**Kick-off: indoor mobile manipulator**

University labs and industrial research groups want one robot that drives itself about a building, fetches things and handles them. They order single machines, each with its own extras, so we build to order, about 60 a year. It is a premium product: function comes before cost.

The product is a battery-driven platform that can travel in any direction without turning first. It has a control cabinet, an operator's console, a six-axis collaborative arm and a three-finger hand.

**Targets**
- In plan, at most 850 x 750 mm over everything that stands out from the base and cabinet. Mass up to 250 kg.
- Carries 100 kg on top, 750 to 950 mm above the floor, with a clear area of 300 x 250 mm for the customer's box.
- Travels at 0.9 m/s. Floors are up to 5 mm out of flat under the wheels, and it must hold its heading there.
- The arm reaches at least 800 mm from its shoulder and bears 5 kg at the flange, hand and camera included. Platform tilt may let the hand sink by 3 mm at most.
- Most items weigh under 300 g, a few up to 3 kg.
- Tool flange to ISO 9409-1-50-4-M6, so that customers can fit their own tools.
- Runs five hours at a mean of 500 W from a nominal 50 V battery. Nothing on board exceeds 60 V. The battery is changed by hand.
- People walk round it. It must see them on all sides, have an emergency stop at each end, and hold the arm up when power fails.
- Indoor use up to 35 °C. The arm is wiped with a damp cloth and has no loose cables.

**How we make it**

We are a small sheet-metal and machine shop with an assembly bench. This volume does not pay for press tools, die-casting dies or injection moulds.

## Design

## What the loads are

I estimate the robot at 195 kg, but size the running gear for a fuller tally of 224 kg. With 100 kg on top, a wheel carries on average 324 x 9.81 / 4 = about 790 N. On a sill a diagonal pair may take it all, so double that is the strength case.

The arm's worst pose is stretched out level. The 5 kg at the flange, the wrists and the forearm then load the shoulder with an estimated 134 N m, and the platform has to resist at least as much.

## Choices that shape the robot

| Question | Taken | What loses, and why |
|---|---|---|
| Moving sideways | Four mecanum wheels, 150 mm | Two driven wheels and castors cannot do it. Four steered wheels need eight motors, and the 12 mm between wheel and chassis plate holds no steering bearing. |
| Uneven floor | Two stiff rear supports, front pair on a rocker beam | On four stiff buffers, 790 N squeezes each by 790 x 105 / 138 / 1,300 = 0.5 mm, so 5 mm of warp lifts a wheel. Four soft springs of 100 N/mm tilt 134,000 / (4 x 100 x 243²) = 5.7 mrad, and the hand sinks about 6 mm. |
| Arm joints | Three large, three small | Large joints throughout add about 2.5 kg at each wrist axis. That is some 60 N m more at the shoulder, beyond its gear. |
| Place of the arm | 108 mm left of centre | In the centre, the 173 mm pedestal leaves 248 mm beside it, too little for the box. |
| Joint housings | Sand-cast, then machined | A die is ruled out. Milling T-shaped hollows from solid turns most of the metal into chips. |

## Wheels that all stay on the floor

Each gearmotor sits in a 25 mm aluminium carrier that pivots 105 mm from the axle. The rear carriers press on urethane buffers. The front ones press through cushions on the ends of a beam pivoted on the centre line. The body thus stands on three points.

A front wheel rises 105 x sin 2° = 3.7 mm while its partner drops as far, which takes up 7 mm of warp. Rods stop the carriers when the robot is lifted.

Nine rollers a wheel run between bent tabs of two 6 mm steel discs.

## Cabinet, scanners and console

The cabinet stands on four 40 mm posts, which leave a gap between base and cabinet. Two 275° scanners hang there at opposite corners. All four posts lie in each scanner's blind sector, so together the scanners see all round.

The frame is 40 x 40 x 2 tube. A 500 mm cross rail with 1,000 N in its middle sees 125 N m / 3,670 mm³ = 34 MPa. The 12 mm deck puts the load surface at 846 mm.

The console top is at 1,013 mm. An 85 mm pedestal lifts the shoulder's barrel 28 mm clear of it, and the bead round the barrel 26 mm. A finger needs 25 mm, and an 83 mm pedestal would leave only 24 mm under the bead.

## Torque, axis by axis

| Axis | Needs | Has |
|---|---|---|
| Wheel | (324 kg x 1 m/s² + 95 N rolling) / 4 x 0.075 = 8 N m | 24 N m; brake 12 |
| J1 | acceleration only, its axis is upright | as J2 |
| J2 | about 134 N m | gear rated 87, allowed mean 140, peak 204; motor 2.0 x 101 x 0.7 = 141; brake 2.4 x 101 = 242 |
| J3 | about 60 N m | as J2 |
| J4 to J6 | at most 16 N m | gear rated 31; motor 35; brake 61 |
| Fingertip | 300 g held by friction | 0.23 N m / 74 mm = 3.1 N |

Each joint has a frameless motor, a strain wave gear, a crossed roller bearing and a spring-applied brake. The output bearing takes the tilting load. The brake's flange holds the rotor's rear bearing, and a wave spring loads the front one.

## Materials and processes

| Pieces | Material | Process |
|---|---|---|
| Chassis plates, webs, stanchions | S235, 6 mm | laser, weld, powder-coat |
| Base skin | 5052, 2 mm | laser, bend |
| Wheel carriers, rocker beam | 6061-T6 | mill, anodise |
| Wheel discs | S500MC, 6 mm | laser, bend, zinc |
| Cabinet frame; its skin and doors | S235; DC01, 2 mm | saw, laser, bend, weld |
| Battery guides, gear plate | DX51D galvanised | laser, bend |
| Housings and arm links | A356 | sand-cast, machine |
| Joint carriers, flanges, caps | 6061-T6 | turn, mill, drill |
| Rotor shafts; output tubes | 42CrMo4; 304 | turn, and grind the shafts; turn |
| Palm, adapter, knuckle plate | 6061-T6 | mill |
| Finger links; tip links; fingertips | 5052; PA12; silicone | bend; print; mould |

Laser-cut outlines need no tooling, so a customer's extra opening costs only a changed file. Castings keep walls near 4.5 mm in the two arm tubes, and are machined at spigots and seats.

Motors, gears, bearings, brakes, servos, scanners, battery, controllers, hinges and locks are bought.

## Cables

A bundle of loose cores, 6.4 mm across, runs through the hollow joints; the small tubes have an 8 mm bore. Slack loops take up the turning. The base harness rises through a 60 mm hole between the posts, also in the scanners' blind sectors.

## Building and servicing it

1. Weld and coat the chassis, pin in the rocker and wheel units, then add the skin.
2. Set the welded cabinet on its posts and fill it through the door openings, with screwdrivers reaching down through the windows in its top. Fit the deck.
3. Build each joint at the bench. Plug the arm together from the foot outward, with radial screws hidden under silicone bands.
4. Fit hand, boards, caps, console, battery and doors.

A wheel unit comes out downward, with the robot on jacks. The battery slides out through the rear door once it is unplugged and two screws are out. A plunger catches it after 180 mm, where both its handles can be taken.

## Check against the brief

| Target | Verdict |
|---|---|
| 850 x 750 mm | met: 757 over the stop-button guards, 654 over the bumper |
| 250 kg | met by estimate: 195, or 224 by the fuller tally |
| 100 kg at 750 to 950 mm | height met: 846. Carrying is to be tested: in the clear area the load sits about 150 mm to one side and 155 mm forward, which, against a central load, takes 981 x (150 / 486 + 155 / 860) = 480 N off a rear wheel. With the arm stretched out over the same side, that wheel may lose all its load and the body lean onto a bump stop. |
| Clear 300 x 250 mm | met: about 355 x 310 behind the console's screw lugs, one corner rounded. A load over 190 mm high stands in the shoulder's sweep. |
| 0.9 m/s | met: 800°/s x 150 mm wheel = 1.05 |
| 5 mm floor warp | met: 7; holding the heading there is to be tested |
| Reach 800 mm | met: 425 + 392 + 110.7 = 928 to the last wrist axis |
| 5 kg at the flange | to be tested: J2's estimated 134 N m is above its gear's rating of 87, and only just under the allowed mean of 140 and the motor's 141, which leaves 7 N m to accelerate unless the motor can briefly give more. Gear life, peak torque and motor heat must first be worked out for the work cycle; if they fail, J2 needs a larger drive |
| Hand sinks 3 mm at most | missed with 100 kg in the clear area, where the hand sinks by more than 3 if the body leans onto a bump stop; with the top empty to be tested, estimate 1.5. To prevent the lean, a spring-applied brake must hold the rocker while the robot stands; its torque and its room have to be worked out. |
| 300 g items | to be tested: 2 x 3.1 N x friction 0.8 = 5 N, or 0.5 kg. The twofold reserve taken below needs 3.7 N a fingertip, so whether the tip servos can hold 0.27 N m without overheating must be worked out |
| 3 kg items | missed for picking from above: they must lie on the upturned hand. With twofold reserve a grip takes 2 x 3 x 9.81 / (2 x 0.8) = 37 N a fingertip, twelve times the present force, and no servo for that fits the fingers. A bought three-finger gripper must be supplied, to be fitted in the hand's place for these items; gripper, camera and item must stay within 5 kg, which leaves 5 - 3 - 0.24 = 1.76 kg for the gripper and its adapter. Its choice, the camera's seat on it and its lead from J6's board have to be worked out. |
| Tool flange | met in its sizes; the H7 fits of pilot and pin hole are not in the model yet; a tool without a hole for the 6 mm pin needs the pin pulled first |
| Five hours, 50 V, under 60 V | five hours not shown: 50 V x 50 Ah / 500 W = 5 h only with a new battery, emptied fully, without reserve. It needs more than 50 Ah, or the buyer's answer on an earlier change; 58.8 V charged, and the peaks while braking are to be tested, with the arm controller's chopper cutting in below 60 |
| Battery changed by hand | handles and catch are there, but it weighs 20 kg and is lifted from about 260 mm above the floor: whether one person may do so must be worked out to ISO 11228-1 |
| People seen, stops, arm held | layout met; safety functions to be tested |
| 35 °C, damp cloth | to be tested; four fans, seals and gaskets are fitted |
| No loose cables on the arm | met on the arm; on the hand, the camera's lead and the fingers' slack loops lie open |
| No press tools, dies or injection moulds | met; the castings need patterns, and the silicone fingertips and bands simple moulds |
| Cost | not costed |

Weak spots, all still open:
- The wheel tabs see about 320 MPa when a diagonal pair carries everything, close to S355's yield, so the discs are of S500MC: 500 / 320 = 1.6. A trial must show that it takes the tabs' bend. Every turn of the wheel loads them to about 160 MPa, so their fatigue life at bend and cut edges must be calculated too.
- The wheel overhangs its carrier's middle by 55 mm. Standing still, that puts 790 x 55 / 15 / (16 x 12) = 15 MPa on the pivot bushes, and twice that on a sill, so their wear needs a test.
- The rocker lets the body lean in hard sideways moves, so the controller keeps these under 1 m/s². With 100 kg in the clear area its limit is 0.4: a rear wheel then has 790 - 480 = 310 N left, and with the centre of mass an estimated 745 mm up it loses them at 310 x 486 / (324 x 745) = 0.62 m/s², or sooner in a slanting move. A stop button's ramp of 1.5 m/s² is above both limits, and in a power failure the wheel brakes stop the robot at 4 x 12 / 0.075 / 324 = 2 m/s², so the rocker's brake must close in either case; both stops are to be tested with that load. Lengthwise the robot would tip at 9.81 x (215 - 155 x 100 / 324) / 745 = 2.2 m/s², hardly above the wheel brakes' 2. The arm stretched out forward shifts the centre of mass by another 134,000 / (324 x 9.81) = 42 mm and lowers this to 1.6, so the controller must keep the arm drawn in while driving.
- The joints have no hard stops; software alone limits their travel. The arm controller must therefore offer safety-rated axis limits to ISO 10218-1, or stops must be added.

Open points, neither of them in the model that follows yet:
- The rocker's brake holds up its release.
- The bought gripper holds up only the 3 kg items.

design.py (build123d, millimetres) builds the pieces and their assembly, and ends with product, the parts list, where each made piece names the folder of its shop programs. Its other words: bodies: what moves as one, the first standing still; joins: how the copies of a body hold; joints: a tree, each at 0 in the pose drawn; stops: copies that meet at the end of a range; couples: gears, screws, belts and cables; followers: pushed along until they touch; rolls: how it runs on the floor; springs: their two ends; cables: drawn only; order: each copy with the way it comes from, and how far; show: about six seconds of the product at work; along: threaded on before the wire is fixed; carries: the load of its use; yearly: how many are made in a year; spec: the ratings, loads, sizes and flows of such a product; drives: what moves each axis; tools: tool points with their payload; tolerances: datums, sizes and fits that matter, by piece. Part 1 of 5:

FILE: design.py
"""Mobile manipulator: mecanum base, control cabinet with console, six-axis arm and three-finger hand."""

from collections import defaultdict
from math import copysign, cos, hypot, radians, sin, sqrt, tan

from build123d import *


# ---------------------------------------------------------------- Body
LENGTH, WIDTH, CORNER = 670, 610, 75  # base and cabinet in plan; it travels along x
SKIN = 2  # every cover, door and panel
BEND = 2  # inside radius of the folds
GAP = 1.5  # round doors and panels
END, SIDE = LENGTH / 2, WIDTH / 2
CORNER_X, CORNER_Y = END - CORNER, SIDE - CORNER

# ---------------------------------------------------------------- Base
BUMPER_LENGTH, BUMPER_WIDTH, BUMPER_CORNER = 700, 654, 92
BUMPER_Z, BUMPER_HIGH, BUMPER_DEEP, BUMPER_GRIP = 41, 22, 16, 6
PLATE = 6  # chassis plates
BASE_TOP, SKIRT_BOTTOM, SKIRT_END = 170, 52, 175
CHASSIS_TOP = BASE_TOP - SKIN
CHASSIS_UNDER = CHASSIS_TOP - PLATE
RING_TOP = BUMPER_Z + PLATE / 2
STANCHION_WIDE, STANCHION_Y, STANCHION_HOLE = 40, 145, 8
SKIRT_SCREW_Z = (72, 150)
LENS_Z, LENS_HIGH, LENS_LAP = 132, 22, 6
COVER_SCREWS = [(sx * x, sy * y) for x, y in ((168, 265), (188, 265), (296, 71)) for sx in (1, -1) for sy in (1, -1)]
LID, LID_CHAMFER, LID_GAP = (510, 454), 72, 1  # the lid within the base's cover
LID_SCREWS = [(x, y) for x in (-150, 150) for y in (-125, 125)]
PAN_HALF, PAN_LIP, PAN_SCREWS = (120, 160), 12, [(x, y) for x in (-80, 80) for y in (-297, 297)]  # belly pan
POST_D, POST_X, POST_Y, POST_THREAD = 40, 205, 150, 23
HARNESS_AT, HARNESS_D = (0, -135), 60
CONTACT_AT, CONTACT_SIZE, CHARGE_SOCKET_AT = (-30, 105), (80, 60), (95, 105)  # on the far end skirt
DRIVE_SIZE, DRIVE_X, DRIVE_Y = (100, 70, 36), 60, (-45, 85)  # wheel drives

# ---------------------------------------------------------------- Wheels
WHEEL_D, WHEEL_X, WHEEL_Y = 150, 215, 243
AXLE_Z = WHEEL_D / 2
ROLLERS, ROLLER_D, ROLLER_END_D, ROLLER_LONG, ROLLER_PLAY = 9, 28, 22.4, 55, 0.5
ROLLER_R, ROLLER_BORE, THRUST_D, THRUST_T = (WHEEL_D - ROLLER_D) / 2, 8.5, 16, 1.5
TAB_AT = ROLLER_LONG / 2 + ROLLER_PLAY
DISC_T, DISC_D, DISC_AT, TAB_WIDE, TAB_ROOT, TAB_RELIEF = 6, 88, 28.5, 14, 20, 10  # a tab's root sees 160 MPa at 790 N a wheel, and 320 on a diagonal
HUB_D, HUB_PILOT, HUB_BORE, HUB_CIRCLE, HUB_SCREWS, HUB_RECESS, HUB_FLOOR, HUB_THREAD = 86, 63, 59, 76, 3, 54, 8, 12
GEARHEAD, GEARHEAD_PILOT, GEARHEAD_CIRCLE, GEARHEAD_LONG, SERVO_LONG = 80, 60, 70, 72, 98
NOSE_D, NOSE_LONG = 56, 80  # the gearhead's wheel bearings, one on each side of the wheel's middle
OUTPUT_D, OUTPUT_PROUD, OUTPUT_CIRCLE = 50, 5, 40  # its flange, ISO 9409-1-40-4-M6
CARRIER_Y, CARRIER_T, CARRIER_ARM, SPRING_ARM = 175, 25, 105, 172
LUG_Z = (12, 29)
PIVOT_D, BUSH_D, BUSH_FLANGE, SHIM_T = 16, 20, 1, 1
PIVOT_X = WHEEL_X - CARRIER_ARM
WEB_Y = (CARRIER_Y - BUSH_FLANGE - SHIM_T - 0.1 - PLATE, CARRIER_Y + CARRIER_T + BUSH_FLANGE + 0.1)
WEB_HALF, WEB_BOTTOM = 135, 52
# The body stands stiffly on three points: the buffers of the two rear carriers, and the pivot of a rocker beam that lies on the two front
#   carriers and shares their load on a warped floor. A rear carrier's spring is too light to lift the body off its buffer.
DROOP, BUMP = 2.2, 2  # degrees: a carrier down to its stop rod, a front one up to its bump stop
BUFFER_D, BUFFER_T, BUFFER_STUD, BUFFER_ARM, BUFFER_SQUEEZE = 20, 10, 10, 138, 0.2
SPRING_D, SPRING_WIRE, SPRING_COILS, SPRING_PRESSED = 25, 1.8, 7, 24
SEAT_D, SEAT_LONG, SEAT_SPIGOT = 19, 14, 12
ROD_D, ROD_LONG, ROD_THREAD, ROD_BORE, WASHER_T = 10, 70, 13, 14, 2  # droop stop: shoulder screw ISO 7379
SPRING_LONG = CHASSIS_UNDER - AXLE_Z - LUG_Z[1]
BUMP_STOP_T, CUSHION_D, CUSHION_T, CUSHION_NECK, CUSHION_NECK_LONG = 5, 25, 16, 18, 8
ROCKER_HALF, ROCKER_CROWN, ROCKER_DEEP, ROCKER_END = 202, 25, 32, 12  # half its length and half its flat top; its depth there and at the ends
ROCKER_UNDER = AXLE_Z + LUG_Z[1] + CUSHION_T
ROCKER_Z = ROCKER_UNDER + ROCKER_DEEP / 2
ROCKER_WEB_HALF, ROCKER_WEB_END, ROCKER_WEB_WAIST, ROCKER_EYE, ROCKER_MOUTH = 125, 10, (50, 24), 17, 0.5
ROCKER_RELIEF = (32, 3)  # keeps a web and its weld away from the base cover's screws
HUB_SEAT = CARRIER_Y + NOSE_LONG + OUTPUT_PROUD - WHEEL_Y  # along the wheel's axis, from its middle

# ---------------------------------------------------------------- Cabinet
CABINET_BOTTOM, FLOOR_UNDER, FLOOR_T = 232, 258, 5
FLOOR = FLOOR_UNDER + FLOOR_T
DECK_UNDER, DECK_T, CROWN_T = 834, 12, 4
DECK = DECK_UNDER + DECK_T
CROWN_UNDER = DECK_UNDER - CROWN_T
TUBE, TUBE_WALL, UPRIGHT_X, UPRIGHT_Y = 40, 2, 270, 255
CROSS_RAIL_Y = (-UPRIGHT_Y, -10, 140, UPRIGHT_Y)
JAMB_T, JAMB_LIP, JAMB_BACK, JAMB_Z = 3, 15, 33, (240, 824)
FRONT_HALF, FRONT_DOOR_Z = 220, (365, 831)
SIDE_HALF, SIDE_DOOR_Z, SIDE_PANEL_TOP = 190, (384, 814), 350
DOOR_FLANGE = 14
DOOR_CABLE, CLIP_Z = 22, (560, 670)  # how far behind a door its cable runs, and where it is clipped
FAN_CABLE_AT, SIGNAL_CABLE_AT = 60 - FRONT_HALF, 50 - SIDE_HALF
FRONT_HINGE_Z, SIDE_HINGE_Z = (436, 752), (423, 763)
FRONT_LOCK, SIDE_LOCK = (180, 598), (149, 601)
FAN, FAN_DEEP, FAN_HOLE, FAN_SQUARE = 80, 25, 77, 71.5
FANS = [(x, z) for x in (-91, 91) for z in (494, 703)]
VENT_SLOT, VENT_PITCH, VENT_GRID, VENT_Z = (70, 8), (90, 18), (3, 8), 600  # air inlet in the rear door
FRONT_PANEL_SCREWS = [(x, z) for x in (-212, 212) for z in (253, 332)]
SIDE_PANEL_SCREWS = [(y, z) for y in (-182, 182) for z in (253, 342)] + [(0, 342)]
SERVICE_SOCKET_AT, SOUNDER_AT, SOUNDER = (61, 321), (-133, 290), 81
DEPTH_CAMERA = (88, 24, 25)  # wide, high, deep
DEPTH_CAMERA_Z = FLOOR + DEPTH_CAMERA[1] / 2
DEPTH_CAMERA_SCREWS = [(END - 16, y) for y in (-22, 22)]
SIGNAL_Z, SIGNAL_WIDE, SIGNAL_HIGH, SIGNAL_DEEP, SIGNAL_PITCH, SIGNAL_SCREW = 706, 86, 156, 36, 31, 55
SIGNAL_ARCH, SIGNAL_LENS = 17, (80, 24)
SCANNER_AT, SCANNER_HIGH, SCANNER_HEAD, SCANNER_NOTCH = (261, 236), 82, 78, 250
SCANNER_BASE, SCANNER_SINK, SCANNER_SCREWS = 40, 5.5, [(x, y) for x in (-42, 38) for y in (-38, 38)]
PANEL_HOLE, LOCK_HOLE = 22.3, 19.3  # IEC 60947-5-1 controls; quarter-turn locks
DECK_SCREWS, DECK_THREAD = [(x, y) for x in (-311, 311) for y in (30, 150)], 7.5  # from below, in the side doorways
DECK_SINKS = [(s * x, y) for x, y in ((313, -190), (313, -70), (170, -44)) for s in (1, -1)]  # from above, under the console
DECK_WINDOW, DECK_WINDOW_AT = (400, 150), (-70, -165)  # under the console
CROWN_WINDOWS = [((470, 172), (0, -144)), ((260, 100), (105, 65)), ((470, 66), (0, 197))]  # size and middle; a driver reaches the shelf through them
DECK_CABLE_AT, DECK_CABLE_D = (195, -140), 60

# ---------------------------------------------------------------- Inside the cabinet
BATTERY, BATTERY_AT, BATTERY_LIP, BATTERY_LIP_HIGH = (260, 360, 170), (-20, 90), 14, 15
GUIDE_X, GUIDE_HALF, GUIDE_FOOT, GUIDE_EAR, GUIDE_FLARE = BATTERY[0] / 2 + BATTERY_LIP + 1, 150, 31, 20, 30
STOP_ANGLE, STOP_ANGLE_T, STOP_HOLES, STOP_X = (26, 50, 55), 3, [(17, -15), (17, 15)], 80  # foot, width, height
PLUNGER_AT, PLUNGER_Z, PLUNGER_STROKE, BATTERY_TRAVEL, BATTERY_LUG = (GUIDE_X + 5, 115), 40, 8, 180, 9
GUIDE_SCREWS = [(PLUNGER_AT[0] + x, s * PLUNGER_AT[1] + y) for s in (-1, 1) for x, y in STOP_HOLES]
HANDLE, HANDLE_BAR = (115, 50), 10  # clear room in the battery's folding handles
CHARGE_CONTACTOR_AT = (-120, -175)  # on the floor
LATCH_SCREWS = [(x, BATTERY[1] / 2 + 12) for x in (-60, 60)]
SHELF, SHELF_SLOT, SHELF_SLOTS, USB_HOLE_AT, USB_HOLE_D = 472, (76, 130), [(195, -155), (195, 88)], (50, -225), 60
CONTROLLER, CONTROLLER_AT = (190, 340, 170), (-105, 20)
COMPUTER, COMPUTER_AT = (80, 230, 170), (50, 50)
GEAR_PLATE_X, GEAR_PLATE_WIDE, GEAR_PLATE_HIGH, GEAR_PLATE_FOOT, GEAR_PLATE_FLANGE = 150, 330, 314, 42, 20
GEAR_FOOT_SCREWS = [(GEAR_PLATE_X - 26, y) for y in (-140, 35, 100)]
GEAR_LUG, GEAR_TOP_SCREWS = (30, 32), [(y, 300) for y in CROSS_RAIL_Y[1:3]]
RAIL_V, RAIL_LONG, RAIL_SCREW = 232, 320, 152  # EN 60715 rail, 35 x 7.5
MODULES = {"Converter": (-126, 40, 125, 113), "Breaker": (-96, 18, 85, 72), "Arm breaker": (-77, 18, 85, 72), "Precharge relay": (-56, 23, 99, 100), "Safety controller": (-10, 68, 97, 115), "Network switch": (52, 32, 115, 85), "IO module": (108, 52, 100, 70)}
CONTACTOR_AT, CONTACTOR_PITCH, FUSE_AT, FUSE_PITCH = [(-125, 55), (-45, 55)], 56, (-85, 130), 90
FULL_VOLTS, HAND_VOLTS = 58.8, 24  # 14 cells, charged; the arm's standing supply
POWER_BOARD, POWER_BOARD_AT, POWER_BOARD_HOLES, BOARD_T = (130, 100), (88, 90), (120, 90), 1.6
INLET_AT, ARM_OUTLET_AT, OUTLETS = 18, 6, (-39, -13, 13, 39)  # along the power board's left, right and lower edges
FUSE_PEG, FUSE_HOLDERS = 2.4, [(x + 3.6, -17.5) for x in OUTLETS] + [(32.5, 17.6)]  # 80 V blade fuse holders, each behind its outlet's plus pole

# ---------------------------------------------------------------- Console
CONSOLE_TOP, CONSOLE_BACK, SLOPE = 1013, -28, 55
NOTCH_HALF, NOTCH_DEEP = 65, 37
SILL_T, SILL_WIDE, SILL_FRONT = 6, 30, 250
SILL = DECK + SILL_T
SLOPE_FOOT = SILL + SKIN * cos(radians(SLOPE))
SLOPE_END = -SIDE + (CONSOLE_TOP - SLOPE_FOOT) / tan(radians(SLOPE))
SILL_SCREWS = [(x, CONSOLE_BACK + 12) for x in (-290, -210, 210, 290)] + [(x, -262) for x in (-10, 52)]  # behind the console and under its hatch
SILL_LUG = (22, 20)
SCREEN, SCREEN_AT, SCREEN_STUDS, SCREEN_BEZEL = (206, 135), (-185, 112), (222, 80), 20
HATCH, HATCH_AT, HATCH_HINGE_X, HATCH_LOCK = (118, 144), (21, 107), (-14, 56), (21, 151)
CONTROL_PLATE, CONTROL_AT, CONTROL_T = (163, 130), (209, 114), 1.5
KEY_SWITCHES, LAMP_AT, BUTTONS = [(-46, 24), (46, 24)], (0, 24), [(x, -30) for x in (-46, 0, 46)]
ANTENNA, ANTENNA_AT = (124, 102), (244, -102)
STOP_PLATE, STOP_AT, STOP_SCREWS = (140, 132), (-117.5, 924), (128, 120)

# ---------------------------------------------------------------- Arm
ARM_AT, PEDESTAL_HIGH = (-108, 61), 85  # the shoulder passes a finger's 25 above the console
PEDESTAL_CIRCLE, PEDESTAL_BORE, PEDESTAL_ROOM, PEDESTAL_FLOOR, PEDESTAL_PIN = 90, 44, 124, 12, 8
SHOULDER_HIGH, SHOULDER_OFFSET, UPPER_ARM, FOREARM, WRIST, TOOL = 169.2, 148.4, 425, 392, 110.7, 96.7
POSE = (92.3, -18.2, 100.3, -8.6, -94.2, 4.5)  # J1 to J6, degrees
FOOT_D, FOOT_RIM, FOOT_CIRCLE, FOOT_CONE = 173, 12, 152, 34
FOOT_PILOT, FOOT_PILOT_HIGH = 132, 4
UPPER_ARM_WAIST, FOREARM_ROOT, FOREARM_WAIST, CAST_WALL = 104, 87, 76, 4.5
ELBOW_REACH = 80
# Sections of the elbow: inner edge (x, z), outer edge (x, z), half width
ELBOW = [(57, -12, -57, -12, 57), (56, -19, -53, -36, 55), (56, -26, -39, -62, 51), (58, -32, -15, -89, 47), (62, -36, 15, -111, 44.5), (66, -37, 44, -122, 43.5), (70, -37.5, 70, -124.5, 43.5)]
RADIAL_SCREWS, GEAR_SCREWS, SPLINE_SCREWS, CAP_SLANT = 8, 12, 16, 13
RATIO = 101  # a 100:1 set whose circular spline is the output
BAND_T, SLEEVE_STEP, SLEEVE_SLANT, CAP_T, GASKET_T, GASKET_GAP = 1, 1, 32, 5, 2, 1.35
BAND_PROUD = 0.5
BEAD_PROUD, BEAD_WIDE, BEAD_RAMP = 1.5, 3, 5  # round each housing's rim, under its cap
FIT, SPIGOT_FIT = 0.04, 0.1  # play of bonded and running seats, and of the spigots between links; a drive's centring seats have none
FLANGE_BOSS, FLANGE_CIRCLE, FLANGE_PILOT, FLANGE_PIN = 63, 50, 31.5, 6  # ISO 9409-1-50-4-M6


class BEARING_6805:
    """Its sizes, the shoulder that meets its inner ring and the ledge that meets its outer."""

    bearing, journal, bearing_d, bearing_wide, shoulder, ledge = "6805", 25, 37, 7, 28.5, 32


class BEARING_6803:
    bearing, journal, bearing_d, bearing_wide, shoulder, ledge = "6803", 17, 26, 5, 19.5, 23


class BEARING_6704:
    bearing, journal, bearing_d, bearing_wide, shoulder, ledge = "6704", 20, 27, 4, 22, 24


class LARGE:
    """J1 to J3. Heights z count from the output seam toward the cap. The drive is."""

    name, size = "Large", 25
    barrel, room, branch, blend, reach = 119, 109, 114, 16, 81
    axis = SHOULDER_OFFSET - reach
    top = axis + 82.2
    cap_deep, cap_edge, sleeve = 24, 3, 62
    socket, spigot, dish, band, radial_screw = 102, 13, 88, 12, (4, 12)
    band_bore = 110.9  # 1% under its seat, where it lies between two shoulders
    land, seal_wide, shaft_seal_wide = 98, 6, 4
    gear, gear_circle, gear_screw, spline, spline_circle, spline_screw, race, cup = 110, 102, (4, 40), 85, 77, (4, 30), 90, 61
    gear_fit = [-0.025, 0.01]  # the housing's bore, K7
    z_spline, z_race, z_brim, z_carrier, z_seat, z_ring = 7, 19, 40, 43, 49, 62
    carrier, carrier_circle, stator, air_gap, rotor_bore = 91, 83.5, 76, 46, 30
    z_stator, z_rotor, z_rear, z_brake = (52, 88), (56, 84), 91, 96
    front, rear, track, seal_d = BEARING_6805, BEARING_6805, 24, 32
    z_front_bearing, z_rear_bearing, shaft_bore, tube, tube_wall = 41, z_brake - rear.bearing_wide, 18, 16, 2
    z_wave, hub, nose, nose_seal = 10.5, 22, 20, 26
    clip_groove, clip_t, clip_edge, clip_d, head_bore = 21, 1.2, 1.7, 28, 34  # DIN 471
    brake, brake_high, brake_circle, brake_screw, encoder = 66, 16, 57, (3, 30), 42
    board, post_circle, posts, post_start, z_board = 104, 96, 4, 45, 131
    rear_angles, lead_angle, lead_circle, lead_d = (15, 115, 195, 285), 25, 74, 2  # one screw is out of step, so the flange fits one way
    ways, tube_plug, branch_plug, window, loop = 14, 22, 30, (112, 64), 30  # the trunk: its sockets' x, where it leaves the barrel (z) and loops (x, radius)
    motor_plug, motor_pitch, motor_deep, encoder_plug, brake_plug = (-21, 29.5), 3.5, 13, (16, -22), (16, -32)  # on the board
    rated, peak, brake_torque, motor_torque = 87, 204, 2.4, 2.0  # the gear's ratings; it bears a mean of 140, which the motor gives
    grams = dict(stator=640, rotor=190, wave=150, flex=150, spline=220, inner=380, outer=440, brake=260, disc=60)


class SMALL:
    """J4 to J6. The drive is."""

    name, size = "Small", 17
    barrel, room, branch, blend, reach = 88, 80, 85, 12, 61
    axis = WRIST - reach
    top = axis + 68.9
    cap_deep, cap_edge, sleeve = 20, 2.5, 0
    socket, spigot, dish, band, radial_screw = 76, 10, 64, 10, (3, 8)
    band_bore = 82.1
    land, seal_wide, shaft_seal_wide = 72, 4, 3
    gear, gear_circle, gear_screw, spline, spline_circle, spline_screw, race, cup = 80, 74, (3, 30), 60, 54, (3, 25), 64, 43
    gear_fit = [-0.021, 0.009]  # K7
    z_spline, z_race, z_brim, z_carrier, z_seat, z_ring = 5, 13, 30, 32.5, 37, 46
    carrier, carrier_circle, stator, air_gap, rotor_bore = 65, 57.5, 50, 30, 21
    z_stator, z_rotor, z_rear, z_brake = (39, 61), (42, 58), 64, 69
    front, rear, track, seal_d = BEARING_6704, BEARING_6803, 18, 24
    z_front_bearing, z_rear_bearing, shaft_bore, tube, tube_wall = 32, z_brake - rear.bearing_wide, 13, 12, 2
    z_wave, hub, nose, nose_seal = 8, 16, 15, 21
    clip_groove, clip_t, clip_edge, clip_d, head_bore = 15.2, 1, 1.2, 21, 25  # DIN 471
    brake, brake_high, brake_circle, brake_screw, encoder = 48, 11, 40, (3, 25), 30
    board, post_circle, posts, post_start, z_board = 76, 68, 3, 60, 99
    rear_angles, lead_angle, lead_circle, lead_d = (30, 140, 270), 33, 49, 1.5
    ways, tube_plug, branch_plug, window, loop = 12, 16, 20, (84, 48), 20
    motor_plug, motor_pitch, motor_deep, encoder_plug, brake_plug = (-11.5, 22.5), 3.96, 13, (15, -17), (7, -29)
    rated, peak, brake_torque, motor_torque = 31, 70, 0.6, 0.5
    grams = dict(stator=170, rotor=45, wave=55, flex=60, spline=75, inner=150, outer=210, brake=95, disc=20)


FOOT_HIGH = SHOULDER_HIGH - LARGE.axis
FLANGE_LONG = TOOL - SMALL.axis
RING_T, RING_HUB, HEAD_T, ENCODER_GAP, BUSH_LONG = 3, 5, 2, 1, 8  # encoder rings, read head, tube bush
DISH_FLOOR, SPLINE_PILOT, TUBE_STEP = -3, 2, 1
SPRING_GAP, SEAL_STOP, BEARING_SHIM, LEDGE_T = 1.2, 1.8, 0.5, 2  # beside the rotor's bearings
JOURNAL_PRESS, HUB_PRESS, LEAD_IN, FLAT_DEEP = 0.01, 0.02, 2, 0.35  # on the rotor shaft
BUSH_PRESS, BUSH_PLAY = 0.08, 0.2  # pressing closes the bush by as much, and leaves it 0.12 of play
LEAD_HOLE = 16  # passes the motors' plugs, 14.8 across their corners
FOOT_PLUG, FOOT_PLUG_AT, FOOT_PLUG_LIFT = (26, 22, 11), (0, 39), 12  # the arm's connector, in the pedestal
KEY_PIN, KEY_PROUD, CARRIER_PIN, PIN_LENGTH = 4, 2, 3, 8  # dowels that clock the spigots and the carriers

# ---------------------------------------------------------------- Hand
ADAPTER_T, ADAPTER_PLUG, ADAPTER_ARM, CAMERA_SCREWS = 8, 9, 62, [(x, -53) for x in (-12, 12)]
PALM, PALM_CHAMFER, PALM_WALL, PALM_FLOOR, PALM_END = (70, 74), 13, 3, (72, 77), 103
PALM_BOARD, PALM_BOARD_HOLES, PALM_BOARD_Z = (58, 60), [(x, y) for x in (-20, 20) for y in (-21, 21)], 52
KNUCKLE_T, KNUCKLE_LIFT, KNUCKLE_SLOT, KNUCKLE_SCREWS = 5, 4, (7, 54), [(28, 0), (-27, -18), (-27, 18)]
FINGER_NAMES = ("finger one", "finger two", "thumb")
FINGERS = [(19, 23, 0), (19, -23, 0), (-19, 0, 180)]  # swivel axis x, y and the way outward
ROOT_AT, FINGER_LINK, FINGER_POSE = (5, 23), 55, (55, 59)
FORK_T = 1.5  # the screws through its ears end inside the root horn, clear of the servo's case
TIP_LINK, TIP_D, TIP_LONG, TIP_STUB, TIP_STUB_LONG = 45, 28, 29, 20, 14
COLLAR_D, COLLAR_LONG, NECK_D, NECK_LONG = 29, 7, 23, 2  # behind each fingertip
EAR_R, LINK_START, LINK_TAPER, LINK_BACK = 11, 13, 38, 46  # a link's back covers the lead to the tip servo
LEAD_ASIDE, HEEL_AT = 10.5, -4  # a servo's sockets lie to each side of its middle, one in its heel and one in its far end
ROOT_SLACK, TIP_SLACK = 17, (9, 14, 7)  # how far aside the lead loops at a root servo's heel, and where it bows beyond the far end
GRASP_Z = 175
CAMERA, CAMERA_AT = (46, 42, 112), (-84, -35)  # across, radial, long; y of its middle, z of its back


class TIP_SERVO:
    """Finger swivel and tip: z along its axis, the long end toward +x."""

    wide, short, long, half, horn, horn_t, horn_circle = 20, 9.5, 24.5, 13, 16, 4, 12
    back_holes = [(22.5, 8), (22.5, -8), (-7, 0)]
    side_holes = [(x, z) for x in (2, 18) for z in (-8, 8)]


class ROOT_SERVO:
    """Finger root."""

    wide, short, long, half, horn, horn_t, horn_circle = 28.5, 11.25, 35.25, 17, 20.5, 2, 16
    face_holes = [(31, y) for y in (-8, 8)]


KNUCKLE = BEARING_6704  # it carries a finger, so that its swivel servo only turns it


class DOOR_HINGE:
    leaf, long, t, screw, across, along = 19, 36, 5, 4, 11, 9
    lengths = (10, 12)  # of the screws into the door and into the frame


class HATCH_HINGE:
    leaf, long, t, screw, across, along = 17, 30, 3, 3, 11, 8
    lengths = (8, 8)


# ---------------------------------------------------------------- Standard parts
PITCH = {2: 0.4, 3: 0.5, 4: 0.7, 5: 0.8, 6: 1, 8: 1.25, 10: 1.5}
CLEAR = {2: 2.4, 3: 3.4, 4: 4.5, 5: 5.5, 6: 6.6, 8: 9, 10: 11}
WIDE = {3: 4.2, 4: 5.5}  # clearance where the threads lie in pieces that are welded on singly
CLINCH = {3: (4.2, 6.3, 1.5), 4: (5.4, 7.9, 2)}  # hole, body, height
CAP_HEAD = {2: 3.8, 3: 5.5, 4: 7, 5: 8.5, 6: 10, 8: 13, 10: 16}  # ISO 4762
WELD_COLLAR, WELD_COLLAR_HIGH = 12.5, 1.15  # DIN 929 M10: the hole for its collar, and the collar's height
GROMMET_BORE = {7: 3.6, 8: 6, 11: 8, 60: 55}  # by its hole
NUT = {3: (5.5, 2.4), 5: (8, 6.2), 10: (17, 8), 12: (15, 3), 19: (23, 4), 22: (27, 4)}  # across flats, height

CUT, COMMON = Mode.SUBTRACT, Mode.INTERSECT
UP, DOWN = (Align.CENTER, Align.CENTER, Align.MIN), (Align.CENTER, Align.CENTER, Align.MAX)
FLIP, HALF_TURN = Rot(180, 0, 0), Rot(0, 0, 180)


# ================================================================ Places and features
def frame(origin, x, z):
    return Plane(origin, x_dir=x, z_dir=z).location


def on(place, points, z=0):
    return [place * Pos(u, v, z) for u, v in points]


def level(points, z):
    return [Pos(x, y, z) for x, y in points]


def flipped(places):
    return [place * FLIP for place in places]


def corners(size, at=(0, 0)):
    return [(at[0] + sx * size[0] / 2, at[1] + sy * size[1] / 2) for sx in (-1, 1) for sy in (-1, 1)]


def circle(d, count, z=0, start=0):
    return [Rot(0, 0, start + 360 * k / count) * Pos(d / 2, 0, z) for k in range(count)]


def radial(d, z):
    """The screws round a spigot, each facing outward."""
    return [place * Rot(0, 90, 0) for place in circle(d, RADIAL_SCREWS, z, 180 / RADIAL_SCREWS)]


def outline(points, plane=Plane.XY):
    """A polygon. A third number rounds that corner, or chamfers it if negative."""
    with BuildSketch(plane) as sketch:
        Polygon(*[p[:2] for p in points], align=None)
        for x, y, *size in points:
            if size:
                corner = sketch.vertices().sort_by_distance((x, y, 0))[0]
                fillet(corner, size[0]) if size[0] > 0 else chamfer(corner, -size[0])
    return sketch.sketch


def strip(path, t, radius, plane=Plane.XY):
    """The section of sheet t thick on the left of a path, with that inside radius at each bend."""
    points = [Vector(p) for p in path]
    left = [Vector(-(b - a).Y, (b - a).X).normalized() for a, b in zip(points, points[1:])]
    near, far = [], []
    for k, p in enumerate(points):
        a, b = left[max(k - 1, 0)], left[min(k, len(left) - 1)]
        q, turn = p + (a + b) * (t / (1 + a.dot(b))), a.cross(b).Z
        radii = ((), ()) if abs(turn) < 1e-9 else ((radius + t,), (radius,)) if turn > 0 else ((radius,), (radius + t,))
        near.append((p.X, p.Y, *radii[0]))
        far.append((q.X, q.Y, *radii[1]))
    return outline(near + far[::-1], plane)


def spin(points, mode=Mode.ADD):
    """Revolves a half section, given as (diameter, z), about z."""
    revolve(outline([(d / 2, *rest) for d, *rest in points], Plane.XZ), Axis.Z, mode=mode)


def block(x, y, z, mode=Mode.ADD):
    with Locations((min(x), min(y), min(z))):
        Box(abs(x[1] - x[0]), abs(y[1] - y[0]), abs(z[1] - z[0]), align=Align.MIN, mode=mode)


def both(half):
    return -half, half


def disc(d, z0, z1, mode=Mode.ADD):
    with Locations((0, 0, z0)):
        Cylinder(d / 2, z1 - z0, align=UP, mode=mode)


def pad(size, corner, z0, z1, at=(0, 0), place=Location(), mode=Mode.ADD):
    with BuildSketch(Plane(place * Pos(*at, z0))) as sketch:
        RectangleRounded(*size, corner) if corner else Rectangle(*size)
    extrude(sketch.sketch, z1 - z0, mode=mode)


def sector(r0, r1, z0, z1, start, end, at=(0, 0), mode=Mode.ADD):
    plane = Plane(Pos(*at) * Rot(0, 0, start) * Plane.XZ.location)
    revolve(outline([(r0, z0), (r1, z0), (r1, z1), (r0, z1)], plane), Axis((*at, 0), (0, 0, 1)), end - start, mode=mode)


def holes(places, d, depth):
    """Holes along each place's -z."""
    with Locations(*places):
        with Locations((0, 0, 1)):
            Cylinder(d / 2, depth + 1, align=DOWN, mode=CUT)


def cutter(points, places):
    with BuildPart() as tool:
        spin(points)
    with Locations(*places):
        add(tool.part, mode=CUT)


def tapped(places, m, depth):
    """Blind threads, with the tap drill's run-out and point."""
    core, floor = m - PITCH[m], -depth - 2 * PITCH[m]
    cutter([(0, 0), (m, 0), (m, -depth), (core, -depth), (core, floor), (0, floor - 0.3 * core)], places)


def dowel_holes(places, d, depth):
    """Blind reamed holes, with the drill's point."""
    cutter([(0, 1), (d, 1), (d, -depth), (0, -depth - 0.3 * d)], places)


def countersunk(places, m, depth):
    """For ISO 10642 heads, flush with each place."""
    head = 2.24 * m
    cutter([(0, 0.5), (head + 1, 0.5), (CLEAR[m], (CLEAR[m] - head) / 2), (CLEAR[m], -depth), (0, -depth)], places)


def hexagon(flats, z0, z1, mode=Mode.ADD):
    with BuildSketch(Plane.XY.offset(z0)) as sketch:
        RegularPolygon(flats / 2, 6, major_radius=False)
    extrude(sketch.sketch, z1 - z0, mode=mode)


def sleeve(outer, bore, z0, z1):
    with BuildPart() as part:
        disc(outer, z0, z1)
        disc(bore, z0, z1, CUT)
    return part.part


# The outer faces, each with x to the right and y up as one faces it
FRONT = frame((0, -SIDE, 0), (1, 0, 0), (0, -1, 0))
RIGHT = frame((END, 0, 0), (0, 1, 0), (1, 0, 0))
REAR, LEFT = HALF_TURN * FRONT, HALF_TURN * RIGHT
DESK = Pos(0, -SIDE, SLOPE_FOOT) * Rot(SLOPE, 0, 0)
GEAR_PLATE = frame((GEAR_PLATE_X, 0, SHELF), (0, 1, 0), (1, 0, 0))
SCANNER = Pos(*SCANNER_AT, FLOOR_UNDER) * Rot(0, 0, -135)
POSTS = corners((2 * POST_X, 2 * POST_Y))
DRIVES = [(x, y) for x in both(DRIVE_X) for y in DRIVE_Y]
SPRING_AT = (PIVOT_X + SPRING_ARM, CARRIER_Y + CARRIER_T / 2)
SPRING_SEATS = corners([2 * v for v in SPRING_AT])


# ================================================================ Fasteners
def make_cap_screw(m, length):
    with BuildPart() as screw:
        spin([(0, -length), (m, -length, -0.12 * m), (m, 0), (CAP_HEAD[m], 0), (CAP_HEAD[m], m, -0.08 * m), (0, m)])
        hexagon(0.8 * m, 0.45 * m, m, CUT)
    return screw.part


def make_button_screw(m, length):
    with BuildPart() as screw:
        spin([(0, -length), (m, -length, -0.12 * m), (m, 0), (1.9 * m, 0), (1.9 * m, 0.1 * m), (1.5 * m, 0.36 * m), (0.8 * m, 0.55 * m), (0, 0.55 * m)])
        hexagon(0.62 * m, 0.2 * m, m, CUT)
    return screw.part


def make_pan_screw(m, length):
    with BuildPart() as screw:
        spin([(0, -length), (m, -length, -0.12 * m), (m, 0), (2 * m, 0), (2 * m, 0.8 * m, -0.4 * m), (0, 0.8 * m)])
    return screw.part


def make_countersunk_screw(m, length):
    with BuildPart() as screw:
        spin([(0, -length), (m, -length, -0.1 * m), (m, -0.62 * m), (2.24 * m, 0), (0, 0)])
        hexagon(0.62 * m, -0.44 * m, 0, CUT)
    return screw.part


def make_nut(m):
    with BuildPart() as nut:
        hexagon(NUT[m][0], 0, NUT[m][1])
        disc(m, 0, NUT[m][1], CUT)
    return nut.part


def make_weld_nut():  # with its three projections melted down
    with BuildPart() as nut:
        add(make_nut(10))
        add(sleeve(WELD_COLLAR - 0.1, 10, -WELD_COLLAR_HIGH, 0))
    return nut.part


def make_clinch_nut(m):
    hole, body, high = CLINCH[m]
    with BuildPart() as nut:
        spin([(m, -0.9), (hole, -0.9), (hole, 0), (body, 0), (body, high), (m, high)])
    return nut.part


def make_grommet(hole, wall):
    bore, flange = GROMMET_BORE[hole], hole + 2.6
    with BuildPart() as grommet:
        spin([(bore, 1), (flange, 1, 0.4), (flange, 0), (hole, 0), (hole, -wall), (flange, -wall), (flange, -wall - 1, 0.4), (bore, -wall - 1)])
    return grommet.part


def make_standoff(length):
    """Hexagon spacer, M3 male below and female above."""
    with BuildPart() as spacer:
        hexagon(5.5, 0, length)
        disc(3, -5, 0)
        disc(3, length - 7, length, CUT)
    return spacer.part


def make_clinch_stud():
    with BuildPart() as stud:
        disc(3, 0, 10)
    return stud.part


def make_dowel(d, length):
    with BuildPart() as pin:
        spin([(0, 0), (d, 0, -0.1 * d), (d, length, -0.1 * d), (0, length)])
    return pin.part


def make_set_screw(m, length):
    with BuildPart() as screw:
        spin([(0, -length), (m, -length, -0.12 * m), (m, 0), (0, 0)])
        hexagon(0.5 * m, -0.5 * m, 0, CUT)
    return screw.part


# ================================================================ Base
def make_chassis_top():
    with BuildPart() as plate:
        pad((LENGTH - 2 * SKIN, WIDTH - 2 * SKIN), CORNER, CHASSIS_UNDER, CHASSIS_TOP)
        holes(level([HARNESS_AT], CHASSIS_TOP), HARNESS_D, PLATE)
        for s in both(1):
            pad((140, 210), 25, CHASSIS_UNDER, CHASSIS_TOP, (s * 205, 0), mode=CUT)
            pad((290, 52), 20, CHASSIS_UNDER, CHASSIS_TOP, (0, s * 260), mode=CUT)
        for spot in corners((484, 508)):
            pad((76, 52), 24, CHASSIS_UNDER, CHASSIS_TOP, spot, mode=CUT)
        holes(level(POSTS, CHASSIS_TOP), CLEAR[10], PLATE)
        holes(level(SPRING_SEATS, CHASSIS_TOP), SEAT_SPIGOT + 0.4, PLATE)
        holes(level(COVER_SCREWS + LID_SCREWS, CHASSIS_TOP), 3, PLATE)
        holes(level([p for at in DRIVES for p in flange_holes(DRIVE_SIZE, at, 2)], CHASSIS_TOP), 4, PLATE)
    return plate.part


def make_chassis_ring():
    inset = BUMPER_DEEP - BUMPER_GRIP
    with BuildPart() as ring:
        pad((BUMPER_LENGTH - 2 * inset, BUMPER_WIDTH - 2 * inset), BUMPER_CORNER - inset, RING_TOP - PLATE, RING_TOP)
        pad((LENGTH - 50, WIDTH - 40), 50, RING_TOP - PLATE, RING_TOP, mode=CUT)
        holes(level(PAN_SCREWS, RING_TOP), 5, PLATE)
    return ring.part


def make_belly_pan():  # shields the wheel drives and their cables
    (x, y), z = PAN_HALF, RING_TOP - PLATE - SKIN
    with BuildPart() as pan:
        extrude(strip([(-x, z + PAN_LIP), (-x, z), (x, z), (x, z + PAN_LIP)], SKIN, BEND, Plane.XZ), y, both=True)
        pad((2 * (x - SKIN - BEND), WIDTH), 10, z, z + SKIN)
        holes(level(PAN_SCREWS, z + SKIN), CLEAR[6], SKIN)
    return pan.part


def make_pivot_web():
    waist, top = PIVOT_X - 45, CHASSIS_UNDER
    with BuildPart() as web:
        half = [(WEB_HALF, top), (WEB_HALF, WEB_BOTTOM, 20), (PIVOT_X - 25, WEB_BOTTOM, 20), (waist, top - 50, 20)]
        extrude(outline(half + [(-x, *rest) for x, *rest in half[::-1]], Plane.XZ), PLATE, dir=(0, 1, 0))
        holes([frame((x, 0, AXLE_Z), (1, 0, 0), (0, -1, 0)) for x in both(PIVOT_X)], PIVOT_D, PLATE)
    return web.part


ROCKER_WEB_MOUTHS = [frame((x, 0, ROCKER_Z), (0, 1, 0), (s, 0, 0)) for x, s in ((PLATE, 1), (0, -1))]


def make_rocker_web():  # two make the fork of the rocker beam
    (waist, deep), (wide, low), top = ROCKER_WEB_WAIST, ROCKER_RELIEF, CHASSIS_UNDER
    with BuildPart() as web:
        half = [(ROCKER_WEB_HALF, top), (ROCKER_WEB_HALF, top - ROCKER_WEB_END, 3), (waist, top - deep, 40), (ROCKER_EYE, ROCKER_Z - ROCKER_EYE, 20)]
        extrude(outline(half + [(-y, *rest) for y, *rest in half[::-1]], Plane.YZ), PLATE, dir=(1, 0, 0))
        for y in both(COVER_SCREWS[-1][1]):
            pad((wide, 2 * low), low - 0.5, 0, PLATE, (y, top), Plane.YZ.location, CUT)
        cutter([(0, 0), (PIVOT_D + 2 * ROCKER_MOUTH, 0), (PIVOT_D, -ROCKER_MOUTH), (PIVOT_D, -PLATE), (0, -PLATE)], ROCKER_WEB_MOUTHS)
    return web.part


def make_cross_web():
    with BuildPart() as web:
        block(both(PLATE / 2), both(WEB_Y[0]), (CHASSIS_UNDER - 60, CHASSIS_UNDER))
        holes([frame((PLATE / 2, y, CHASSIS_UNDER - 30), (0, 1, 0), (1, 0, 0)) for y in (-110, 20)], 36, PLATE)
    return web.part


def make_stanchion():
    with BuildPart() as bar:
        block(both(STANCHION_WIDE / 2), (RING_TOP, CHASSIS_UNDER), (-PLATE, 0))
        holes(level([(x, z) for x in both(STANCHION_HOLE) for z in SKIRT_SCREW_Z], 0), 3, PLATE)
    return bar.part


def make_bumper():
    with BuildPart() as bumper:
        pad((BUMPER_LENGTH, BUMPER_WIDTH), BUMPER_CORNER, BUMPER_Z - BUMPER_HIGH / 2, BUMPER_Z + BUMPER_HIGH / 2)
        fillet(bumper.edges().filter_by(Plane.XY), BUMPER_HIGH / 2 - 1)
        for inset, high in ((BUMPER_DEEP, BUMPER_HIGH), (BUMPER_DEEP - BUMPER_GRIP, PLATE)):
            pad((BUMPER_LENGTH - 2 * inset, BUMPER_WIDTH - 2 * inset), BUMPER_CORNER - inset, BUMPER_Z - high / 2, BUMPER_Z + high / 2, mode=CUT)
    return bumper.part


def lid_outline(gap):
    x, y, cut = LID[0] / 2 + gap, LID[1] / 2 + gap, LID_CHAMFER + gap * (2 - sqrt(2))
    return outline([(x, y, -cut), (-x, y, -cut), (-x, -y, -cut), (x, -y, -cut)], Plane.XY.offset(CHASSIS_TOP))


def make_base_cover():
    with BuildPart() as cover:
        pad((LENGTH, WIDTH), CORNER, CHASSIS_TOP, BASE_TOP)
        extrude(lid_outline(LID_GAP), SKIN, dir=(0, 0, 1), mode=CUT)
        holes(level(COVER_SCREWS, BASE_TOP), CLEAR[3], SKIN)
    return cover.part


def make_base_lid():
    with BuildPart() as lid:
        extrude(lid_outline(0), SKIN, dir=(0, 0, 1))
        holes(level([HARNESS_AT], BASE_TOP), HARNESS_D, SKIN)
        holes(level(POSTS, BASE_TOP), POST_D + 2, SKIN)
        holes(level(LID_SCREWS, BASE_TOP), CLEAR[3], SKIN)
    return lid.part


def wrap(start, z0, z1):
    """Sheet round the +x end of the body, from x = start on one side to the same on the other."""
    extrude(strip([(start, -SIDE), (END, -SIDE), (END, SIDE), (start, SIDE)], SKIN, CORNER - SKIN, Plane.XY.offset(z0)), z1 - z0, dir=(0, 0, 1))


SKIRT_SCREWS = [
    *on(RIGHT, [(y, SKIRT_SCREW_Z[0]) for y in both(STANCHION_Y)]),
    *on(FRONT, [(SKIRT_END + STANCHION_HOLE, SKIRT_SCREW_Z[0])]),
    *on(REAR, [(-SKIRT_END - STANCHION_HOLE, SKIRT_SCREW_Z[0])]),
]
BASE_PANEL_SCREWS = [(x, z) for x in both(SKIRT_END - STANCHION_HOLE) for z in SKIRT_SCREW_Z]
CONTACT_SCREWS = [(CONTACT_AT[0] + x, CONTACT_AT[1]) for x in both(CONTACT_SIZE[0] / 2 + 8)]

def skirt(charging):
    with BuildPart() as sheet:
        wrap(SKIRT_END + 0.25, SKIRT_BOTTOM, CHASSIS_TOP)
        for start, y in ((2, CORNER_Y), (-88, -CORNER_Y)):
            sector(CORNER - 5, CORNER + 5, LENS_Z - LENS_HIGH / 2, LENS_Z + LENS_HIGH / 2, start, start + 86, (CORNER_X, y), CUT)
        holes(SKIRT_SCREWS, WIDE[3], SKIN)
        if charging:
            pad([v + 1 for v in CONTACT_SIZE], 4, -SKIN, 0, CONTACT_AT, RIGHT, CUT)
            holes(on(RIGHT, CONTACT_SCREWS), CLEAR[3], SKIN)
            holes(on(RIGHT, [CHARGE_SOCKET_AT]), PANEL_HOLE, SKIN)
    return sheet.part


def make_end_skirt():
    return skirt(False)


def make_charging_skirt():
    return skirt(True)


def make_base_panel():
    with BuildPart() as panel:
        block(both(SKIRT_END - 0.25), (SKIRT_BOTTOM, CHASSIS_TOP), (-SKIN, 0))
        holes(level(BASE_PANEL_SCREWS, 0), WIDE[3], SKIN)
    return panel.part


def make_corner_lens():
    r = CORNER - SKIN
    with BuildPart() as lens:
        extrude(strip([(r, -LENS_LAP), (r, r), (-LENS_LAP, r)], 3, r - 3), LENS_HIGH / 2 + LENS_LAP, both=True)
    return lens.part


def make_light_strip():
    with BuildPart() as lamp:
        sector(CORNER - SKIN - 7, CORNER - SKIN - 3, -6, 6, 2, 88)
    return lamp.part


def make_post():
    high = FLOOR_UNDER - CHASSIS_TOP
    with BuildPart() as post:
        spin([(0, 0), (POST_D, 0, -1), (POST_D, high, -1), (0, high)])
        tapped([FLIP, Pos(0, 0, high)], 10, POST_THREAD)
    return post.part


def make_charging_contacts():
    with BuildPart() as unit:
        pad(CONTACT_SIZE, 4, -20, 3)
        pad((CONTACT_SIZE[0] + 28, CONTACT_SIZE[1]), 4, -10, -SKIN)
        for y in both(14):
            pad((60, 16), 2, 3, 5, (0, y))
        holes(level([(x - CONTACT_AT[0], 0) for x, _ in CONTACT_SCREWS], -SKIN), 3, 8)
    return unit.part


def flange_holes(size, at=(0, 0), count=4):
    """Screws in the mounting ears at the ends of a bought box."""
    places = corners((size[0] - 30, size[1] + 20), at)
    return places if count == 4 else [places[0], places[3]]


def box_unit(size, screw, fins):
    """A bought box on two ears, with cooling fins."""
    with BuildPart() as unit:
        pad(size[:2], 3, 0, size[2])
        pad((size[0], size[1] + 36), 3, 0, 2)
        with Locations((0, 0, size[2])):
            with GridLocations((size[0] - 10) / fins, 0, fins, 1):
                Box(size[0] / fins / 2, size[1] - 16, 6, align=DOWN, mode=CUT)
        holes(level(flange_holes(size), 2), CLEAR[screw], 2)
    return unit.part


def make_wheel_drive():
    return box_unit(DRIVE_SIZE, 4, 6)


# ================================================================ Wheels
GEARHEAD_HOLES = circle(GEARHEAD_CIRCLE, 4, 0, 45)
ROD_HOLE = frame((SPRING_ARM, LUG_Z[1], CARRIER_T / 2), (1, 0, 0), (0, 1, 0))
HORN = CHASSIS_UNDER - AXLE_Z - BUFFER_T + BUFFER_SQUEEZE
BUFFER_SEAT = frame((BUFFER_ARM, HORN, CARRIER_T / 2), (1, 0, 0), (0, 1, 0))
PIN_LONG = WEB_Y[1] + PLATE - WEB_Y[0]
CLIP_D, CLIP_T = 12, 1.3
ROCKER = frame((SPRING_AT[0], 0, ROCKER_Z), (0, 1, 0), (1, 0, 0))  # the middle of its pivot
ROCKER_HOLES = [frame((x, -ROCKER_DEEP / 2, CARRIER_T / 2), (1, 0, 0), (0, -1, 0)) for x in both(SPRING_AT[1])]  # for its cushions
ROCK = round(BUMP * SPRING_ARM / SPRING_AT[1], 1)  # degrees each way, until a bump stop meets the chassis


def make_wheel_carrier():
    """x from the pivot to the spring, y up, z along the axle."""
    horn_x, edge, lug = BUFFER_ARM + 12, GEARHEAD / 2, SPRING_ARM + 16
    with BuildPart() as carrier:
        extrude(outline([(-19, -19, 18), (CARRIER_ARM - edge, -edge, 20), (horn_x - 3, -edge, 12), (horn_x - 3, LUG_Z[0], 7), (lug, LUG_Z[0], 2), (lug, LUG_Z[1], 2),
                         (horn_x, LUG_Z[1], 7), (horn_x, HORN, 1), (BUFFER_ARM - 12, HORN, 2), (BUFFER_ARM - 24, edge + 2, 12), (CARRIER_ARM - edge, edge + 2, 20), (-19, 19, 18)]), CARRIER_T, dir=(0, 0, 1))
        holes([Pos(0, 0, CARRIER_T)], BUSH_D, CARRIER_T)
        holes([Pos(CARRIER_ARM, 0, CARRIER_T)], GEARHEAD_PILOT, CARRIER_T)
        holes([Pos(CARRIER_ARM, 0, CARRIER_T) * p for p in GEARHEAD_HOLES], CLEAR[6], CARRIER_T)
        holes([ROD_HOLE], ROD_BORE, LUG_Z[1] - LUG_Z[0])
        tapped([BUFFER_SEAT], 6, BUFFER_STUD + 2)
    return carrier.part


def make_rocker_beam():
    """x across the robot, y up, z along its pivot. It is as thick as a carrier, and takes the same bushes and pin."""
    under = -ROCKER_DEEP / 2
    with BuildPart() as beam:
        half = [(ROCKER_HALF, under, 2), (ROCKER_HALF, under + ROCKER_END, 2), (ROCKER_CROWN, under + ROCKER_DEEP, 100)]
        extrude(outline(half + [(-x, *rest) for x, *rest in half[::-1]]), CARRIER_T, dir=(0, 0, 1))
        holes([Pos(0, 0, CARRIER_T)], BUSH_D, CARRIER_T)
        holes(ROCKER_HOLES, CUSHION_NECK, ROCKER_DEEP)
    return beam.part


def make_rocker_cushion():
    """Its neck sticks in the beam, its face stands on a carrier's lug, and the stop rod passes through it."""
    neck = CUSHION_NECK + 0.3
    with BuildPart() as cushion:
        spin([(ROD_BORE, -CUSHION_NECK_LONG), (neck, -CUSHION_NECK_LONG, -1), (neck, 0), (CUSHION_D, 0), (CUSHION_D, CUSHION_T, 1), (ROD_BORE, CUSHION_T)])
    return cushion.part


def make_buffer(thick):
    with BuildPart() as buffer:
        spin([(0, -BUFFER_STUD), (6, -BUFFER_STUD, -0.7), (6, 0), (BUFFER_D, 0), (BUFFER_D, thick, 1), (0, thick)])
    return buffer.part


def make_pivot_bush():
    with BuildPart() as bush:
        spin([(PIVOT_D, -11), (BUSH_D + 0.05, -11, -0.4), (BUSH_D + 0.05, 0), (BUSH_D + 7, 0), (BUSH_D + 7, BUSH_FLANGE), (PIVOT_D, BUSH_FLANGE)])
    return bush.part


def make_pivot_shim():
    return sleeve(22, PIVOT_D + 0.1, 0, SHIM_T)


def make_pivot_pin():
    d, groove = PIVOT_D - FIT, -PIN_LONG - 0.3
    with BuildPart() as pin:
        spin([(0, 3), (22, 3, -0.5), (22, 0), (d, 0), (d, groove), (CLIP_D, groove), (CLIP_D, groove - CLIP_T - 0.05), (d, groove - CLIP_T - 0.05), (d, groove - 5, -1), (0, groove - 5)])
    return pin.part


def make_pivot_clip():
    with BuildPart() as clip:
        disc(23, 0, CLIP_T)
        disc(CLIP_D, 0, CLIP_T, CUT)
        block((0, 12), both(5), (0, CLIP_T), CUT)
    return clip.part


def make_spring_seat():
    """Takes the stop rod, and at the rear centres the spring. It is plug-welded from above, and its thread chased afterwards."""
    with BuildPart() as seat:
        spin([(8, -SEAT_LONG), (SEAT_D, -SEAT_LONG, -1), (SEAT_D, 0), (SEAT_SPIGOT, 0), (SEAT_SPIGOT, PLATE - 1, -0.5), (8, PLATE - 1)])
    return seat.part


def make_stop_rod():
    with BuildPart() as rod:
        spin([(0, -ROD_LONG - ROD_THREAD), (8, -ROD_LONG - ROD_THREAD, -1), (8, -ROD_LONG), (ROD_D, -ROD_LONG), (ROD_D, 0), (CAP_HEAD[10], 0), (CAP_HEAD[10], 7, -0.6), (0, 7)])
        hexagon(5, 3, 7, CUT)
    return rod.part


def make_stop_washer():
    return sleeve(20, 10.5, 0, WASHER_T)


def make_carrier_spring():
    return sleeve(SPRING_D, SPRING_D - 2 * SPRING_WIRE, 0, SPRING_LONG)


def make_gearmotor():
    with BuildPart() as case:
        pad((GEARHEAD, GEARHEAD), 8, -GEARHEAD_LONG - SERVO_LONG + 30, -GEARHEAD_LONG + 14)
        disc(GEARHEAD, -GEARHEAD_LONG, 0)
        disc(GEARHEAD - 6, -GEARHEAD_LONG - SERVO_LONG, -GEARHEAD_LONG)
        spin([(0, 0), (GEARHEAD_PILOT - FIT, 0), (GEARHEAD_PILOT - FIT, CARRIER_T - 1, -0.5), (NOSE_D, CARRIER_T - 1), (NOSE_D, NOSE_LONG, -1), (0, NOSE_LONG)])
        disc(OUTPUT_D + 0.06, CARRIER_T, NOSE_LONG, CUT)
        holes(GEARHEAD_HOLES, 6, 13)
    return case.part


def output_screws(z):
    return circle(OUTPUT_CIRCLE, 4, z, 45)


def make_gearmotor_shaft():
    end = NOSE_LONG + OUTPUT_PROUD
    with BuildPart() as shaft:
        spin([(0, CARRIER_T + 0.1), (OUTPUT_D - FIT, CARRIER_T + 0.1), (OUTPUT_D - FIT, end, -0.5), (0, end)])
        holes(output_screws(end), 6, 12)
    return shaft.part


def make_wheel_hub():
    """A cup over the gearhead's nose."""
    pilot, end, floor = HUB_PILOT - 0.2, DISC_AT + DISC_T, HUB_SEAT + HUB_FLOOR
    with BuildPart() as hub:
        spin([(HUB_BORE, -end, -0.5), (pilot, -end, -0.5), (pilot, -DISC_AT), (HUB_D, -DISC_AT, -0.5), (HUB_D, DISC_AT, -0.5), (pilot, DISC_AT), (pilot, end, -0.5),
              (HUB_RECESS, end, -0.5), (HUB_RECESS, floor), (25, floor), (25, HUB_SEAT), (OUTPUT_D, HUB_SEAT), (OUTPUT_D, HUB_SEAT - 3, -0.5), (HUB_BORE, HUB_SEAT - 3)])
        holes(output_screws(floor), CLEAR[6], HUB_FLOOR)
        tapped(hub_screws(DISC_AT) + [FLIP * p for p in hub_screws(DISC_AT)], 5, HUB_THREAD)
    return hub.part


def hub_screws(z):
    return circle(HUB_CIRCLE, HUB_SCREWS, z)


def roller_place(hand, k):
    """z along the roller."""
    return Rot(0, 0, 360 * k / ROLLERS) * Pos(ROLLER_R, 0, 0) * Rot(-45 * hand, 0, 0)


def wheel_disc(hand):
    apex = TAB_AT * sqrt(2) - DISC_AT  # where the tab's inner face meets the disc's
    reach = TAB_AT - apex * sqrt(2)
    half, past = TAB_WIDE / 2, 3  # the tab keeps its root's width so far to each side of the bend
    root, outer, inner = apex - past, ROLLER_R + half, ROLLER_R + half - TAB_ROOT
    with BuildPart() as arm:
        extrude(strip([(root, DISC_AT), (apex, DISC_AT), (apex + past / sqrt(2), DISC_AT - past / sqrt(2))], DISC_T, DISC_T, Plane.YZ.offset(inner)), TAB_ROOT, dir=(1, 0, 0))
        extrude(outline([(half - TAB_ROOT, past - reach), (half, past - reach), (half, half, 6), (-4.5, half, 6)], Plane(roller_place(1, 0) * Pos(0, 0, TAB_AT))), DISC_T)
        web = [(38, -22), (50, -13.8, 15), (outer, root - 1.5), (outer, root), (38, root)]  # its back clears the die that bends the tab behind it
        extrude(outline(web, Plane.XY.offset(DISC_AT)), DISC_T, dir=(0, 0, 1))
        holes([roller_place(1, 0) * Pos(0, 0, TAB_AT + DISC_T)], 5.2, DISC_T + 1)
    with BuildPart() as plate:
        disc(DISC_D, DISC_AT, DISC_AT + DISC_T)
        with PolarLocations(0, ROLLERS):
            add(arm.part)
        holes([turn * Pos(inner - TAB_RELIEF / 2, root + 1.5, DISC_AT + DISC_T) for turn in circle(0, ROLLERS)], TAB_RELIEF, DISC_T)  # rounds each tab's root
        disc(HUB_PILOT, DISC_AT, DISC_AT + DISC_T, CUT)
        holes(hub_screws(DISC_AT + DISC_T), CLEAR[5], DISC_T)
        if hand < 0:
            mirror(about=Plane.XZ, mode=Mode.REPLACE)
    return plate.part


def make_right_wheel_disc():
    return wheel_disc(1)


def make_left_wheel_disc():
    return wheel_disc(-1)


def make_roller_sleeve():
    """Its two thrust washers take the roller's push along its axis."""
    with BuildPart() as spindle:
        half = [(5.1, TAB_AT), (THRUST_D, TAB_AT), (THRUST_D, TAB_AT - THRUST_T), (ROLLER_BORE - 0.06, TAB_AT - THRUST_T)]
        spin(half + [(across, -z) for across, z in half[::-1]])
    return spindle.part


def make_roller():
    half = ROLLER_LONG / 2
    with BuildPart() as roller:
        with BuildSketch(Plane.XZ):
            with BuildLine():
                ThreePointArc((ROLLER_END_D / 2, -half), (ROLLER_D / 2, 0), (ROLLER_END_D / 2, half))
                Polyline((ROLLER_END_D / 2, half), (ROLLER_BORE / 2, half), (ROLLER_BORE / 2, -half), (ROLLER_END_D / 2, -half))
            make_face()
        revolve(axis=Axis.Z)
        holes([turn * Pos(0, 0, half) for turn in (Location(), FLIP)], THRUST_D + 0.5, THRUST_T - ROLLER_PLAY + 0.1)
    return roller.part


# ================================================================ Cabinet
PEDESTAL_SCREWS = [Pos(*ARM_AT) * p for p in circle(PEDESTAL_CIRCLE, 4, 0, 45)]
PEDESTAL_PINS = [Pos(*ARM_AT, DECK) * p for p in circle(PEDESTAL_CIRCLE, 2)]
BATTERY_PLACE = Pos(*BATTERY_AT, FLOOR)
BATTERY_STOPS = [BATTERY_PLACE * Pos(x, -BATTERY[1] / 2) * Rot(0, 0, -90) for x in both(STOP_X)]
CHARGE_SCREWS = [(CHARGE_CONTACTOR_AT[0] + x, CHARGE_CONTACTOR_AT[1]) for x in both(CONTACTOR_PITCH / 2)]
SHELF_SCREWS = flange_holes(CONTROLLER, CONTROLLER_AT) + flange_holes(COMPUTER, COMPUTER_AT) + GEAR_FOOT_SCREWS
TUBE_VENT = frame((0, TUBE / 2, 70), (1, 0, 0), (0, 1, 0))
FRONT_HINGES = [FRONT * Pos(-FRONT_HALF, z) for z in FRONT_HINGE_Z]
SIDE_HINGES = [RIGHT * Pos(-SIDE_HALF, z) for z in SIDE_HINGE_Z]
HATCH_HINGES = [DESK * Pos(x, HATCH_AT[1] - HATCH[1] / 2) * Rot(0, 0, 90) for x in HATCH_HINGE_X]


def leaf_screws(hinge, places, side, z=0):
    """side -1 is the fixed leaf, 1 the door's."""
    return [place * Pos(side * hinge.across, y, z) for place in places for y in both(hinge.along)]
